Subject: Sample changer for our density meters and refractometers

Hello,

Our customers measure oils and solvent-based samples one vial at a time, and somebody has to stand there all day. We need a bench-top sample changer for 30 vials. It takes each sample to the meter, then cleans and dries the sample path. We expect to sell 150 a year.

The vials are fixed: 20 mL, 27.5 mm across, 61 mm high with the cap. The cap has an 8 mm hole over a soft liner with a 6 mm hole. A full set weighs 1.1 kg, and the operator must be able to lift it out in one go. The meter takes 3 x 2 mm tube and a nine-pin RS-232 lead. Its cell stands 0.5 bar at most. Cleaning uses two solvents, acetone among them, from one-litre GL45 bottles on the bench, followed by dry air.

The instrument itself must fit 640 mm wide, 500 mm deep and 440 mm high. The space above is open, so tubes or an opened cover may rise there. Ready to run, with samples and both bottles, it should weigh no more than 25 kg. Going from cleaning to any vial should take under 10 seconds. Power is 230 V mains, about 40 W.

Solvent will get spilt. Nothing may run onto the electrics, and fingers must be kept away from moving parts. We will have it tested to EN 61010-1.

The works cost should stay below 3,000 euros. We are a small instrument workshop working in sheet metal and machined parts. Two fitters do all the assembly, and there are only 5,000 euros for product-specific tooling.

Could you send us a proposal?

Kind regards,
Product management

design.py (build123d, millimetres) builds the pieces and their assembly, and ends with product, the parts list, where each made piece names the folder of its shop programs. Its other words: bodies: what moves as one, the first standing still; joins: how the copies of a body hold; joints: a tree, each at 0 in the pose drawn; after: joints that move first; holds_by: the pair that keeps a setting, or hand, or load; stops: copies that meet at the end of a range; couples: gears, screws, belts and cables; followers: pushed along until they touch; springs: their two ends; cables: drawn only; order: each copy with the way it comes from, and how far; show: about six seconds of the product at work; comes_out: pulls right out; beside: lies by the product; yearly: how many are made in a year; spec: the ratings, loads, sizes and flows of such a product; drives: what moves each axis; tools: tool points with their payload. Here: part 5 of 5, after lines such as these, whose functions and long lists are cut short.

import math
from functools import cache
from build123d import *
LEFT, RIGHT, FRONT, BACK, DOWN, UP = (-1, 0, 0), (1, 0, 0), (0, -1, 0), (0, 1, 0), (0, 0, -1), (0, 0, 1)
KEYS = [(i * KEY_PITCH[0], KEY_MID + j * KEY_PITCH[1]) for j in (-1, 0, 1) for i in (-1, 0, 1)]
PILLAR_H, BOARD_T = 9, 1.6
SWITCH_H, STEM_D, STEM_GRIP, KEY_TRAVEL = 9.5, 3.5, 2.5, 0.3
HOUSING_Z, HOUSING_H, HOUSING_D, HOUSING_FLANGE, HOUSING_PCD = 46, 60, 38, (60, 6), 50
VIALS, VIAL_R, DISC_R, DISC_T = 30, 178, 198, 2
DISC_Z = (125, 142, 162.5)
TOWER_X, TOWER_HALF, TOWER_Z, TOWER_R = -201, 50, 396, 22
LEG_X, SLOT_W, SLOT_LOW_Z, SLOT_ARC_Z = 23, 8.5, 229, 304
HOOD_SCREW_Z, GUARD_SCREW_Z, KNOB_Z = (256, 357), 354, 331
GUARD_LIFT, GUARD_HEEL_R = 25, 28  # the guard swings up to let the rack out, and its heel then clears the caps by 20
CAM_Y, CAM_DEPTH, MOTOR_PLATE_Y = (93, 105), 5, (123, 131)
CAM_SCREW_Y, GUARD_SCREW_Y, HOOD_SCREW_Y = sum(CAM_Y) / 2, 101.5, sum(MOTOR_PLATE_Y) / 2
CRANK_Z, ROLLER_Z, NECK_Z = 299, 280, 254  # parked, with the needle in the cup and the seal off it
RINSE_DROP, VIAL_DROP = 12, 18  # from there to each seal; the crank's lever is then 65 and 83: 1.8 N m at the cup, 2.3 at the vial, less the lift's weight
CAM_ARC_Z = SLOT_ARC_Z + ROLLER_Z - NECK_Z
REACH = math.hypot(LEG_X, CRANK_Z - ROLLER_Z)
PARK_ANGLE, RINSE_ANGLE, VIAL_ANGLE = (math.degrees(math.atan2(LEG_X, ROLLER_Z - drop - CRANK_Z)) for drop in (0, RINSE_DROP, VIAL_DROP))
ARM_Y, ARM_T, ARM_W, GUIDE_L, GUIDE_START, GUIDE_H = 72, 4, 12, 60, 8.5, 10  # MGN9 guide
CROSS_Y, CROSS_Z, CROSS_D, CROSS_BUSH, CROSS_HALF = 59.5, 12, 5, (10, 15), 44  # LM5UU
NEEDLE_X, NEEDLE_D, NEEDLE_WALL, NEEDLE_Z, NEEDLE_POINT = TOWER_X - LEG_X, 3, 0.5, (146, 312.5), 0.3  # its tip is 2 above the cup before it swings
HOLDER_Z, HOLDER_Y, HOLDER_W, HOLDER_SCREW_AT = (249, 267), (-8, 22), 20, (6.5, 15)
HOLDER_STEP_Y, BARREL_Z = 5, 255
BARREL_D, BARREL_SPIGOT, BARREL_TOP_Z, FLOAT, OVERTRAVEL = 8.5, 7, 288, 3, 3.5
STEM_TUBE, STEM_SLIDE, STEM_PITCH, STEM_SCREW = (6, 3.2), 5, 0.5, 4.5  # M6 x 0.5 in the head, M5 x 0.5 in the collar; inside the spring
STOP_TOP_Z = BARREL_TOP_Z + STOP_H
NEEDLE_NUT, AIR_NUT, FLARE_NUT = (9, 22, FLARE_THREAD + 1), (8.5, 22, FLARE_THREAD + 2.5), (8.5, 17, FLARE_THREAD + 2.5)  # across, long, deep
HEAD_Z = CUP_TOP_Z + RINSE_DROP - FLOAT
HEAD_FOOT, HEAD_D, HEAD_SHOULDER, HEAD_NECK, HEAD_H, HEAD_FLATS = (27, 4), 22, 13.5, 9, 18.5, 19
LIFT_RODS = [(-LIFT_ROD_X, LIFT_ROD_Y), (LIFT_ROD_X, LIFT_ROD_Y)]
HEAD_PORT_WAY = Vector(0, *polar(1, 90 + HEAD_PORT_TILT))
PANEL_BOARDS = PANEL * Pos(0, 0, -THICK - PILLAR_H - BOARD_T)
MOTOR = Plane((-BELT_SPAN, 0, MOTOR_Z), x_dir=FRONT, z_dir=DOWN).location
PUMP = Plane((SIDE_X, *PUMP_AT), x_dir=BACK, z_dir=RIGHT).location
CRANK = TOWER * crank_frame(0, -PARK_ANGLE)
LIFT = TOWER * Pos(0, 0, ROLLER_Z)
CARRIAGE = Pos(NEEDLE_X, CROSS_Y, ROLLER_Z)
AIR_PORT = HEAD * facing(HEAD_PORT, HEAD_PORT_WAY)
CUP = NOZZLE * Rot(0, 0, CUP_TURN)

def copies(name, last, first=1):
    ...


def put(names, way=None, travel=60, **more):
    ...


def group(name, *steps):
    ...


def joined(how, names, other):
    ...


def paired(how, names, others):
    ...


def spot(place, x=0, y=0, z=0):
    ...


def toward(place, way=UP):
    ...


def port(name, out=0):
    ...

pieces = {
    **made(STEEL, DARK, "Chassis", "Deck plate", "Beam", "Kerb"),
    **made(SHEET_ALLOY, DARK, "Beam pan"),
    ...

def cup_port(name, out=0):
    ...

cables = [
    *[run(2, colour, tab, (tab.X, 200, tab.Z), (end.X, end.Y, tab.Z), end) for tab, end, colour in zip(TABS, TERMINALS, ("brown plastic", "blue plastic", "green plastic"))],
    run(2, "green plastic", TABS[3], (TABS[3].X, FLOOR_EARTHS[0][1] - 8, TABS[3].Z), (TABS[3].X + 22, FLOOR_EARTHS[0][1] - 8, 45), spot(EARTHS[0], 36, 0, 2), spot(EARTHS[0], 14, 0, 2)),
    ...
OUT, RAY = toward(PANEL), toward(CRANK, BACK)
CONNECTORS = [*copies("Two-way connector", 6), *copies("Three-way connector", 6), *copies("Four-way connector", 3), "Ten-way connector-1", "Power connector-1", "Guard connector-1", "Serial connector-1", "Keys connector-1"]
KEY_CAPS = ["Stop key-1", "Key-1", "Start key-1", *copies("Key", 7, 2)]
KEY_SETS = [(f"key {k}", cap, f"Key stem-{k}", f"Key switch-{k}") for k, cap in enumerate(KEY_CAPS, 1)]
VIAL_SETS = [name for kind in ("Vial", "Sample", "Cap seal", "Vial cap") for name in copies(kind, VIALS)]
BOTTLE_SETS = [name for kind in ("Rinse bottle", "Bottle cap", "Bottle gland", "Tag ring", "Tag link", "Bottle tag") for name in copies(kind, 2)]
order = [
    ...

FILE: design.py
    put(copies("Clinch nut", 8, 5) + copies("Small clinch nut", 11, 7), path=[[-20, 0, 0], [0, 0, 100]]),
    put(copies("Small clinch nut", 14, 12), path=[[20, 0, 0], [0, 0, 100]]), put(copies("Small clinch nut", 16, 15), path=[[5, -20, 0], [0, 0, 100]]), put("Grommet-4", RIGHT, 20),
    put(copies("Rubber foot", 4), DOWN, 20), put(copies("Foot screw", 4), DOWN, 20),
    put(copies("Earth washer", 2), UP, 110), put(copies("Earth lug", 2), UP, 110), put(copies("Earth nut", 2), UP, 110),
    group("beam", put("Beam-1"), put("End rail-1", RIGHT, 30),
          put(copies("Post", 3), UP, 20), put(copies("Glide pad", 3), UP, 20), put(["Post nut-1"] + copies("Foot sleeve", 2), DOWN, 50),
          put(copies("Lock nut", 2), DOWN, 30), put(copies("Levelling foot", 2), DOWN, 30)),
    put("@beam", RIGHT, 30), put(copies("Beam screw", 4), path=[[10, 0, 0], [0, 0, -50]]),
    put("Beam cleat-1", UP, 80), put(copies("Cleat screw", 2), path=[[10, 0, 0], [0, 0, 80]]),
    # the upper bearing goes on the spindle by its inner ring, then into the housing by its outer ring: no press runs through the balls
    group("spindle shaft", put("Spindle-1"), put(["Spindle bearing outer-2", "Spindle bearing inner-2"], DOWN, 100)),
    group("spindle", put("Spindle housing-1"), put("@spindle shaft", UP, 100),
          put(["Spindle bearing outer-1", "Spindle bearing inner-1"], DOWN, 40), put("Spindle spacer-1", DOWN, 30), put("Wave washer-1", DOWN, 30), put("Spindle pulley-1", DOWN, 30), put("Pulley screw-1", FRONT, 50),
          put("Index disc-1", DOWN, 10), put(copies("Index screw", 4), DOWN, 10)),
    put("@spindle", DOWN, 130), put(copies("Housing screw", 4), UP, 80),
    put("Hub-1", UP, 40), put("Hub screw-1", FRONT, 200),
    group("carousel motor", put("Motor bracket-1"), put(copies("Clinch nut", 12, 9), UP, 40), put(["Carousel motor-1", "Carousel rotor-1"], UP, 40), put(copies("Motor screw", 4), DOWN, 40),
          put("Motor pulley-1", DOWN, 30), put("Motor pulley screw-1", toward(MOTOR, FRONT), 30)),
    put("@carousel motor", path=[[-8, 0, 0], [0, 0, 110]]),
    put("Belt-1", in_place="wound"),  # endless: it is fed through the window and slipped over the pulleys from below
    put(copies("Motor foot screw", 4), DOWN, 20), put("Hatch plug-1", DOWN, 20),
    group("index forks", put("Fork bracket-1"), put(copies("Photo fork", 2), FRONT, 20), put(copies("Index fork screw", 4), BACK, 40)),
    put("@index forks", path=[[0, 8, 0], [0, 0, -60]]), put(copies("Fork bracket screw", 2), UP, 80),
    group("pan", put("Beam pan-1"), put(copies("Small clinch nut", 20, 19), path=[[0, 5, 0], [0, 0, 40]]), put(copies("Small clinch nut", 22, 21), path=[[0, -5, 0], [0, 0, 40]])),
    put("@pan", DOWN, 50), put(copies("Pan screw", 2), FRONT, 140), put(copies("Pan screw", 4, 3), BACK, 160),
    # pump
    put(copies("Pump elbow", 2), RIGHT, 280), put(copies("Elbow nut", 2), path=[[-30, 0, 0], [0, 0, 100]]), put(["Intake filter-1", "Flare nut-1"], path=[[-20, 0, 0], [0, -10, 0], [0, 0, 100]]),
    put(["Pump motor-1", "Pump motor rotor-1"], path=[[-30, 0, 0], [0, 0, 100]]),
    group("pump rotor", put("Pump rotor-1"), put(copies("Roller pin", 3), RIGHT, 20), put(copies("Pump roller", 3), RIGHT, 20), put(copies("Pump roller", 6, 4), RIGHT, 20)),
    put("Pump housing-1", RIGHT, 280), put(copies("Pump screw", 2), RIGHT, 300), put("@pump rotor", RIGHT, 280), put("Rotor screw-1", path=[[0, 60, 0], [0, 0, 70]]),
    put("Pump hose-1", in_place="threaded"),  # pushed on its barbs and laid in from the front while the rotor is turned
    put("Pump cover-1", RIGHT, 280), put(copies("Cover washer", 2), RIGHT, 300), put(copies("Cover screw", 2), RIGHT, 300),
    # electrics
    put("Power supply-1", path=[[0, 0, 15], [10, 0, 0], [0, 0, 100]]), put("Purge pump-1", UP, 110), put(copies("Supply screw", 2) + copies("Purge screw", 2), DOWN, 20),
    put(["Mains inlet-1", "Serial port-1"], BACK, 40), put(copies("Inlet screw", 2) + copies("Jack post", 2), BACK, 20), put(copies("Jack nut", 2), path=[[0, -15, 0], [0, 0, 60]]),
    group("main board", put("Main board-1"), put(CONNECTORS, UP, 20)),
    put("@main board", UP, 110), put(copies("Board screw", 6), UP, 110),
    # needle drive
    group("crank", put("Crank arm-1"), put("Crank pin-1", BACK, 30), put(["Guide rail-1", "Guide block-1"], BACK, 30), put(copies("Rail screw", 2), BACK, 30, aside={"Guide block-1": list(-RAY * 10)}),
          put("Crank roller-1", BACK, 20), put("Crank roller-2", FRONT, 20), put("Crank shaft-1", BACK, 20), put(copies("Block screw", 4), BACK, 70)),
    group("motor plate", put("Motor plate-1"), put(["Crank bearing outer-2", "Crank bearing inner-2"], FRONT, 20), put(copies("Photo fork", 5, 3), FRONT, 20), put(copies("Vane fork screw", 6), BACK, 30)),
    group("base", put("Base plate-1"), put(copies("Plate dowel", 4), UP, 30)),
    group("carriage", put("Carriage-1"), put(copies("Cross bushing", 2), RIGHT, 30), put(copies("Fork pin", 2), FRONT, 20), put("Neck-1", FRONT, 20), put("Neck screw-1", DOWN, 20)),
    group("right block", put("Lift block-2"), put("Cross rod-1", LEFT, 30)),
    group("lift", put("Lift block-1"), put("Lift bushing-1", DOWN, 60), put("Cross rod-2", RIGHT, 30), put("@carriage", RIGHT, 100), put("@right block", RIGHT, 100),
          put(copies("Yoke bar", 2), BACK, 20), put(copies("Yoke screw", 4), BACK, 20)),
    group("needle", put("Needle-1"), put("Needle union-1", UP, 20)),
    group("seal head", put("Seal head-1"), put("Air nipple-1", HEAD_PORT_WAY, 30), put("Needle seal-1", UP, 20), put("Nozzle seal-1", DOWN, 20)),
    group("nozzle", put("Needle holder-1"), put("Needle barrel-1", UP, 50), put("Tube hoop-1", FRONT, 30), put("Hoop screw-1", LEFT, 20), put("Hoop screw-2", RIGHT, 20),
          put("Nozzle stem-1", DOWN, 60), put("Stop collar-1", UP, 20), put("Nozzle spring-1", DOWN, 60), put("@seal head", DOWN, 30),
          put("@needle", UP, 160), put("Air nut-1", HEAD_PORT_WAY, 30), put("Needle nut-1", UP, 20)),
    group("vial sensor", put("Sensor bracket-1"), put("Vial sensor-1", BACK, 40), put(copies("Sensor screw", 2), FRONT, 30)),
    group("column", put("Column-1"), put(copies("Clinch nut", 18, 13), path=[[0, 0, 5], [-40, 0, 0]]), put(copies("Foot dowel", 2), DOWN, 20), put(copies("Column dowel", 2), UP, 20),
          put("Sensor grommet-1", RIGHT, 20), put("Column grommet-1", UP, 20)),
    group("tower front", put("Tower face-1"), put("Tower band-1", BACK, 20)),
    group("tower rear", put("Tower hood-1"), put("Tower back-1", BACK, 20), put(copies("Tube bracket stud", 2), RIGHT, 120)),
    group("tower", put("Cam plate-1"), put(copies("Cam dowel", 2), FRONT, 20), put("Cam tongue-1", FRONT, 20), put(copies("Cam screw", 2), FRONT, 20),
          put("Guard switch-1", BACK, 20), put(copies("Switch screw", 2), BACK, 20),
          put(["Crank bearing outer-1", "Crank bearing inner-1"], BACK, 20), put("@crank", FRONT, 70), put("Crank vane-1", BACK, 60), put("Vane screw-1", -RAY, 100), put("@motor plate", BACK, 50),
          put("@base", DOWN, 30), put(copies("Plate screw", 4), DOWN, 30), put(["Needle gearmotor-1", "Gearmotor output-1"], BACK, 30), put(copies("Gearmotor screw", 4), BACK, 60),
          put("@lift", FRONT, 60), put(copies("Lift rod", 2), UP, 180), put("Lift bushing-2", UP, 130),  # bonded last, on its rod, so that the lift runs free
          put("Tongue bracket-1", FRONT, 40), put(copies("Tongue foot screw", 2), UP, 170), put("Top bracket-1", UP, 20), put(copies("Top screw", 6), UP, 20),
          put("Slot tongue-1", FRONT, 30), put(copies("Tongue screw", 2), FRONT, 30),
          put("@column", DOWN, 20), put(copies("Column top screw", 4), DOWN, 120),
          put("@tower front", FRONT, 90), put(copies("Face washer", 4), FRONT, 30), put(copies("Upper face screw", 2) + copies("Lower face screw", 2), FRONT, 30),
          put("@tower rear", BACK, 120), put(copies("Hood screw", 2), LEFT, 20), put(copies("Hood screw", 4, 3), RIGHT, 20),
          put("Tube bracket-1", LEFT, 20), put(copies("Tube bracket nut", 2), LEFT, 60), put(["Outlet union-1", "Grommet-3"], UP, 220), put("Union nut-1", DOWN, 100), put("Flare nut-2", DOWN, 100),
          put("@vial sensor", RIGHT, 80), put(copies("Sensor foot screw", 2), RIGHT, 80),
          put("@nozzle", FRONT, 30), put("Holder screw-1", UP, 150)),
    # deck
    group("valves", put("Nut plate-1"), put("Manifold-1", UP, 20), put("Gallery plug-1", LEFT, 20), put(copies("Valve", 3) + copies("Dosing pump", 2), UP, 20),
          put(copies("Valve washer", 10), UP, 50), put(copies("Valve screw", 10), UP, 80), put(copies("Tube fitting", 7), BACK, 20), put(["Tube fitting-8", "Relief valve-1"], FRONT, 20)),
    group("tray", put("Drip tray-1"), put("Tray end-1", RIGHT, 20), put(copies("Tray stud", 2), DOWN, 20), put(copies("Tray stud", 6, 5), UP, 20)),
    group("cup tray", put("Cup tray-1"), put("Tray end-2", LEFT, 20), put(copies("Tray stud", 4, 3), DOWN, 20), put(copies("Tray stud", 8, 7), UP, 20)),
    group("cup", put("Cup foot-1"), put("Rinse cup-1", UP, 20), put(copies("Cup screw", 2), DOWN, 20), put(copies("Tube fitting", 10, 9), toward(CUP, FRONT), 20)),
    group("deck", put("Deck plate-1"), put("Kerb-1", UP, 80), put(["Earth stud-3"] + copies("Small clinch nut", 18, 17), DOWN, 20), put(copies("Grommet", 2), BACK, 20), put(["Deck grommet-1", "Dryer grommet-1"], UP, 20),
          put("Earth washer-3", DOWN, 20), put("Earth lug-3", DOWN, 20), put("Earth nut-3", DOWN, 20),
          put(["@tray", "@cup tray"], UP, 20), put(copies("Tray washer", 4), DOWN, 20), put(copies("Tray nut", 4), DOWN, 20), put("@valves", UP, 20), put(copies("Tray nut", 6, 5), UP, 90),
          put("@cup", UP, 20), put(copies("Cup foot washer", 2), UP, 110), put(copies("Tray nut", 8, 7), UP, 110),
          put("@tower", UP, 120), put(copies("Column foot screw", 6), DOWN, 20)),
    put("@deck", UP, 40), put(copies("Deck washer", 6), UP, 300), put(copies("Deck screw", 6), UP, 300), put("Dryer-1", UP, 380),
    put("Rack fender-1", path=[[20, 0, 0], [0, 0, 30], [320, 0, 0]]), put(copies("Fender screw", 2), RIGHT, 340),
    # console
    group("key board", put("Key board-1"), put(copies("Key switch", 9) + copies("Key stem", 9), OUT, 20), put("Keys connector-2", -OUT, 20), put(KEY_CAPS, OUT, 20)),
    group("key panel", put("Key panel-1"), put("Display window-1", OUT, 20), put("Key spacer-1", OUT, 20), put("Key film-1", OUT, 20)),
    group("console", put("Console front-1"), put(copies("Panel stud", 8), -OUT, 100), put("Lid ledge-1", BACK, 30), put("Console side-1", LEFT, 30), put("Console cheek-1", RIGHT, 20), put("Well wall-1", BACK, 190),
          put("@key panel", path=[list(-OUT * 8), [0, 0, -220]]), put(copies("Panel pillar", 8), path=[list(-OUT * 6), [0, 0, -220]]),
          put("@key board", path=[list(-OUT * 6), [0, 0, -220]]), put("Display-1", path=[list(-OUT * 12), [0, 0, -220]]),
          put(copies("Panel screw", 8), path=[list(-OUT * 6), [0, 0, -220]])),
    put("@console", UP, 400), put(copies("Side screw", 3), LEFT, 20), put("Splash shelf-1", path=[[3, 0, 0], [0, -220, 0]]), put("Shelf spacer-1", BACK, 240),
    put(copies("Cheek screw", 3), path=[[12, 0, 0], [0, -220, 0]]),
    group("station", put("Station pad-1"), put("Station nut-1", DOWN, 20)), put("@station", path=[[0, 0, 20], [0, -220, 0]]), put("Station nut-2", path=[[0, 0, -12], [30, 0, 0], [0, -220, 0]]),
    put("Lid-1", path=[[0, 4, 0], [0, 0, 300]]), put(copies("Lid screw", 2), UP, 300),
    # rack, guard and bottles
    *[group(f"vial {k}", put([f"Vial-{k}", f"Sample-{k}"]), put(f"Cap seal-{k}", UP, 20), put(f"Vial cap-{k}", UP, 20)) for k in range(1, VIALS + 1)],
    group("top disc", put("Top disc-1"), put(copies("Rack stud", 7) + copies("Handle rose", 2), UP, 20), put("Handle-1", UP, 20), put(copies("Handle screw", 2) + copies("Upper spacer", 7), DOWN, 20)),
    group("rack", put("Bottom disc-1"), put(["Rack boss-1"] + copies("Lower spacer", 7), UP, 20), put("Middle disc-1", UP, 40), put("@top disc", UP, 40),
          put(copies("Rack screw", 7), DOWN, 50), put([f"@vial {k + 1}" for k in range(VIALS)], UP, 90)),
    put("@rack", path=[[0, 0, 11], [300, 0, 0]]), put("Drive pin-1", UP, 280),
    group("guard", put("Guard-1"), put("Guard magnet-1", LEFT, 20)),
    put("@guard", UP, 220), put(copies("Pivot washer", 2), UP, 60), put("Clamp washer-1", BACK, 120),
    *[step for k, way, travel in ((1, LEFT, 140), (2, RIGHT, 360)) for step in (
        group(f"pivot {k}", put(f"Guard bush-{k}"), put(f"Pivot spring-{k}", -Vector(way), 20), put(f"Pivot washer-{k + 2}", -Vector(way), 20)),
        put(f"@pivot {k}", way, travel), put(f"Guard screw-{k}", way, travel))],
    put("Guard knob-1", RIGHT, 360),
    put(copies("Rinse bottle", 2), BACK, 60), put(copies("Bottle cap", 2), UP, 200), put(copies("Bottle gland", 2), UP, 200),
    put(copies("Tag ring", 2), UP, 200), put(copies("Bottle tag", 2), UP, 260), put(copies("Tag link", 2), in_place="opened"),
]

DIP, SWING, STEP = PARK_ANGLE - RINSE_ANGLE, PARK_ANGLE + VIAL_ANGLE, 360 / VIALS
product = {
    "name": "Multiple sample changer",
    "yearly": 150,
    "pieces": pieces,
    "bodies": {
        "frame": ["Chassis-1"],
        "carousel": ["Spindle-1", *copies("Spindle bearing inner", 2), "Spindle spacer-1", "Wave washer-1", "Spindle pulley-1", "Pulley screw-1", "Index disc-1", *copies("Index screw", 4), "Hub-1", "Hub screw-1",
                     "Bottom disc-1", "Middle disc-1", "Top disc-1", *copies("Lower spacer", 7), *copies("Upper spacer", 7), *copies("Rack stud", 7), *copies("Rack screw", 7), "Rack boss-1", "Drive pin-1", "Handle-1",
                     *copies("Handle rose", 2), *copies("Handle screw", 2), *VIAL_SETS],
        "carousel rotor": ["Carousel rotor-1", "Motor pulley-1", "Motor pulley screw-1"],
        "pump rotor": ["Pump motor rotor-1", "Pump rotor-1", "Rotor screw-1", *copies("Roller pin", 3), *copies("Pump roller", 6)],
        "crank": ["Crank shaft-1", "Gearmotor output-1", *copies("Crank bearing inner", 2), "Crank vane-1", "Vane screw-1", "Guide block-1", *copies("Block screw", 4)],
        "arm": ["Crank arm-1", "Guide rail-1", *copies("Rail screw", 2), "Crank pin-1", *copies("Crank roller", 2)],
        "lift": [*copies("Lift block", 2), *copies("Lift bushing", 2), *copies("Cross rod", 2), *copies("Yoke bar", 2), *copies("Yoke screw", 4)],
        "carriage": ["Carriage-1", *copies("Cross bushing", 2), *copies("Fork pin", 2), "Neck-1", "Neck screw-1", "Needle holder-1", "Holder screw-1", "Needle barrel-1", "Tube hoop-1", *copies("Hoop screw", 2), "Nozzle spring-1"],
        "nozzle": ["Nozzle stem-1", "Stop collar-1", "Seal head-1", "Nozzle seal-1", "Needle seal-1", "Air nipple-1", "Air nut-1"],
        "needle tube": ["Needle-1", "Needle union-1", "Needle nut-1"],
        "guard": ["Guard-1", "Guard magnet-1"],
        **{name: [cap, stem] for name, cap, stem, _ in KEY_SETS},
    },
    "joins": [
        # TIG seams, ground flush; the ledge is spot welded, the studs are shot on; union and nipple are laser welded on the bench, and passivated after
        *joined("weld", ["Console side-1", "Console cheek-1", "Well wall-1", "Lid ledge-1", *copies("Panel stud", 8)], "Console front-1"),
        ["Well wall-1", "Console cheek-1", "weld"], ["Tower band-1", "Tower face-1", "weld"], ["Tower back-1", "Tower hood-1", "weld"], ["End rail-1", "Beam-1", "weld"],
        # the kerb and the trays' ends are welded tight all along, and tried with water
        ["Kerb-1", "Deck plate-1", "weld"], *joined("weld", ["Tray end-1", *copies("Tray stud", 2), *copies("Tray stud", 6, 5)], "Drip tray-1"),
        *joined("weld", ["Tray end-2", *copies("Tray stud", 4, 3), *copies("Tray stud", 8, 7)], "Cup tray-1"),
        ["Needle union-1", "Needle-1", "weld"], ["Air nipple-1", "Seal head-1", "weld"], *paired("weld", copies("Earth stud", 3), ["Chassis-1", "Chassis-1", "Deck plate-1"]),
        # self-clinching nuts, studs and standoffs: the sheet flows into a groove under their knurl, which is drawn plain
        *joined("press", [*copies("Board standoff", 6), *copies("Clinch nut", 8), *copies("Small clinch nut", 16)], "Chassis-1"),
        *joined("press", copies("Clinch nut", 12, 9), "Motor bracket-1"), *joined("press", copies("Clinch nut", 18, 13), "Column-1"),
        *joined("press", copies("Small clinch nut", 18, 17), "Deck plate-1"), *joined("press", copies("Small clinch nut", 22, 19), "Beam pan-1"),
        *joined("press", copies("Rack stud", 7), "Top disc-1"), *joined("press", copies("Tube bracket stud", 2), "Tower hood-1"),
        # bearings, pins, barbs and the seal behind its lip
        *joined("press", copies("Spindle bearing outer", 2), "Spindle housing-1"), ["Spindle bearing inner-2", "Spindle-1", "press"],
        *paired("press", copies("Crank bearing outer", 2), ["Cam plate-1", "Motor plate-1"]), ["Crank bearing inner-1", "Crank shaft-1", "press"],
        *joined("press", copies("Cam dowel", 2), "Cam plate-1"), *joined("press", ["Crank arm-1", *copies("Crank roller", 2)], "Crank pin-1"),
        *joined("press", copies("Plate dowel", 4), "Base plate-1"), *joined("press", copies("Foot dowel", 2) + copies("Column dowel", 2), "Column-1"),
        *paired("press", copies("Cross rod", 2), ["Lift block-2", "Lift block-1"]), ["Needle holder-1", "Neck-1", "clamp"],
        *joined("press", copies("Fork pin", 2), "Carriage-1"), *joined("press", copies("Roller pin", 3), "Pump rotor-1"),
        *paired("press", copies("Pump roller", 6), 2 * copies("Roller pin", 3)),  # the m6 pins are 0.01 over the size drawn
        *joined("press", copies("Pump elbow", 2), "Pump hose-1"), ["Nozzle seal-1", "Seal head-1", "snap"],
        *paired("glue", copies("Lift bushing", 2), copies("Lift block", 2)),
        *joined("glue", copies("Cross bushing", 2), "Carriage-1"), ["Needle barrel-1", "Needle holder-1", "glue"], ["Spindle bearing inner-1", "Spindle-1", "glue"],
        # boards, keys, grommets and what only rests
        *joined("solder", CONNECTORS, "Main board-1"), *joined("solder", [*copies("Key switch", 9), "Keys connector-2"], "Key board-1"),
        *paired("glue", KEY_CAPS, copies("Key stem", 9)), *joined("glue", ["Display window-1", "Key spacer-1"], "Key panel-1"), ["Key film-1", "Key spacer-1", "glue"],
        ["Guard magnet-1", "Guard-1", "glue"], *joined("snap", [*copies("Grommet", 2), "Deck grommet-1", "Dryer grommet-1"], "Deck plate-1"),
        *joined("snap", ["Sensor grommet-1", "Column grommet-1"], "Column-1"), ["Grommet-3", "Tube bracket-1", "snap"], *joined("snap", ["Grommet-4", "Hatch plug-1"], "Chassis-1"),
        ["Dryer-1", "Dryer grommet-1", "press"], ["Bottom disc-1", "Hub-1", "rests"], *joined("rests", ["Drive pin-1", *copies("Vial", VIALS)], "Bottom disc-1"),
        *paired("snap", copies("Bottle gland", 2), copies("Bottle cap", 2)), *paired("rests", 2 * copies("Tag ring", 2), copies("Bottle cap", 2) + copies("Bottle gland", 2)),
        *paired("linked", copies("Tag link", 2), copies("Tag ring", 2)), *paired("linked", copies("Tag link", 2), copies("Bottle tag", 2)),
    ],
    "joints": [
        {"name": "carousel", "type": "hinge", "on": "frame", "moves": "carousel", "at": [0, 0, HOUSING_Z + HOUSING_H / 2], "axis": list(UP)},
        {"name": "carousel rotor", "type": "hinge", "on": "frame", "moves": "carousel rotor", "at": list(spot(MOTOR)), "axis": list(UP)},
        {"name": "pump", "type": "hinge", "on": "frame", "moves": "pump rotor", "at": list(spot(PUMP)), "axis": list(RIGHT)},
        {"name": "needle", "type": "hinge", "on": "frame", "moves": "crank", "at": [TOWER_X, CAM_Y[1], CRANK_Z], "axis": list(BACK), "range": [DIP, SWING]},
        {"name": "reach", "type": "slide", "on": "crank", "moves": "arm", "at": list(spot(CRANK, z=ARM_Y + ARM_T)), "axis": list(RAY), "range": [LEG_X - REACH - 0.5, CAM_ARC_Z + LEG_X - CRANK_Z - REACH + 0.5]},
        {"name": "lift", "type": "slide", "on": "frame", "moves": "lift", "at": list(spot(LIFT, *LIFT_RODS[0])), "axis": list(UP), "range": [-VIAL_DROP - 0.5, CAM_ARC_Z + LEG_X - ROLLER_Z + 0.5]},
        {"name": "cross", "type": "slide", "on": "lift", "moves": "carriage", "at": list(spot(CARRIAGE, z=CROSS_Z)), "axis": list(RIGHT), "range": [-0.5, 2 * LEG_X + 0.5],
         "after": {"lift": CAM_ARC_Z - ROLLER_Z}},  # the cam lets the needle cross only above the legs
        {"name": "float", "type": "slide", "on": "carriage", "moves": "nozzle", "at": [NEEDLE_X, 0, HOLDER_Z[1]], "axis": list(UP), "range": [0, FLOAT + OVERTRAVEL]},
        {"name": "unscrew", "type": "screw", "on": "nozzle", "moves": "needle tube", "at": [NEEDLE_X, 0, STOP_TOP_Z], "axis": list(UP), "pitch": STEM_PITCH, "range": [0, 360 * STEM_SCREW / STEM_PITCH],
         "comes_out": True, "holds_by": ["Needle union-1", "Stop collar-1"]},  # to change the needle
        {"name": "guard", "type": "hinge", "on": "frame", "moves": "guard", "at": [TOWER_X, GUARD_SCREW_Y, GUARD_SCREW_Z], "axis": list(LEFT), "range": [0, GUARD_LIFT], "holds_by": ["Guard knob-1", "Guard-1"]},
        *[{"name": name, "type": "slide", "on": "frame", "moves": name, "at": list(spot(PANEL_BOARDS, *at, BOARD_T + 3)), "axis": list(-OUT), "range": [0, KEY_TRAVEL], "holds_by": [stem, switch]}  # the switch's dome returns it
          for (name, _, stem, switch), at in zip(KEY_SETS, KEYS)],
    ],
    "stops": [{"joint": "float", "at": 0, "between": ["Stop collar-1", "Needle barrel-1"]}, {"joint": "float", "at": FLOAT + OVERTRAVEL, "between": ["Nozzle stem-1", "Needle barrel-1"]},
              {"joint": "unscrew", "at": 0, "between": ["Needle union-1", "Stop collar-1"]},
              *[{"joint": "guard", "at": angle, "between": ["Guard-1", "Guard knob-1"]} for angle in (0, GUARD_LIFT)],
              *[{"joint": name, "at": KEY_TRAVEL, "between": [stem, switch]} for name, _, stem, switch in KEY_SETS]],
    "couples": [{"follows": "carousel rotor", "drive": "carousel", "between": ["Motor pulley-1", "Spindle pulley-1"], "belt": "Belt-1"}],
    # the first three are driven both ways, with no spring: the roller runs between cam tongue and cam plate, its twin between the
    # yoke bars, and the pin's tip between the fork pins; one flank of each is named
    "followers": [
        {"joint": "reach", "between": ["Crank roller-1", "Cam tongue-1"], "toward": -1},
        {"joint": "lift", "between": ["Yoke bar-1", "Crank roller-2"], "toward": -1},
        {"joint": "cross", "between": ["Fork pin-1", "Crank pin-1"], "toward": 1},
        {"joint": "float", "between": ["Seal head-1", "Rinse cup-1", *copies("Vial cap", VIALS)], "toward": -1},
    ],
    "springs": [{"copy": "Nozzle spring-1", "from": ["nozzle", [NEEDLE_X, 0, HEAD_Z + HEAD_H]], "to": ["carriage", [NEEDLE_X, 0, BARREL_Z]]}],
    "drives": [
        {"joint": "carousel", "by": ["Carousel motor-1", "Carousel rotor-1"], "rated": 1, "peak": 2, "speed": 60},
        # 50:1 at 30 %: 0.2 N m at 750 rpm gives 3 N m, and 0.28 N m at the crawl of the last millimetres gives 4.2, twice what the seal asks
        {"joint": "needle", "by": ["Needle gearmotor-1", "Gearmotor output-1"], "rated": 3, "peak": 4, "speed": 90, "brake": True},  # no brake is fitted: the worm locks itself
        {"joint": "pump", "by": ["Pump motor-1", "Pump motor rotor-1"], "rated": 0.3, "peak": 0.4, "speed": 900},
    ],
    "tools": [{"on": "Needle-1", "at": [NEEDLE_X, 0, NEEDLE_Z[0]], "payload_kg": 0.05}, {"on": "Bottom disc-1", "at": [0, 0, DISC_Z[0] + DISC_T], "payload_kg": 1.1}],
    "cables": cables,
    "beside": BOTTLE_SETS,
    "order": order,
    "show": [
        {"move": {"carousel": -3 * STEP}, "seconds": 0.8},
        {"move": {"needle": SWING}, "seconds": 3.2},
        {"move": {"pump": 540}, "seconds": 0.6, "steady": True},
        {"move": {"needle": DIP}, "seconds": 3.3},
        {"move": {"pump": 1260, "carousel": -7 * STEP}, "seconds": 1},
        {"move": {"needle": 0}, "seconds": 0.3},
    ],
    "spec": {"size": [582, None, 392], "grams": 19100, "volts": 230, "watts": 40, "flows": [
        {"of": "oil", "bar": 0.5, "in": [NEEDLE_X, 0, NEEDLE_Z[0] + 1], "out": [NEEDLE_X, 0, NEEDLE_Z[1] + 7], "bore": 1.8},
        {"of": "air", "bar": 0.5, "in": list(spot(AIR_PORT, z=AIR_NUT[1] - 1)), "out": [NEEDLE_X + 1.9, 0, HEAD_Z + 1], "bore": 0.5},
        {"of": "solvent", "bar": 0.5, "in": list(port("solvent 1", -2)), "out": list(port("rinse", -2)), "bore": 1.4},
        {"of": "air", "bar": 0.5, "in": list(port("air", -2)), "out": list(port("rinse", -2)), "bore": 1.4},
        {"of": "air", "bar": 0.5, "in": list(port("pressure", -2)), "out": list(port("nozzle", -2)), "bore": 1.4},
        {"of": "solvent", "bar": 0.5, "in": list(cup_port("rinse", -2)), "out": list(cup_port("drain", -2)), "bore": 1.4},
        {"of": "solvent", "bar": 0.5, "in": list(port("drain", -2)), "out": list(port("waste", -2)), "bore": 1.4}]},
}
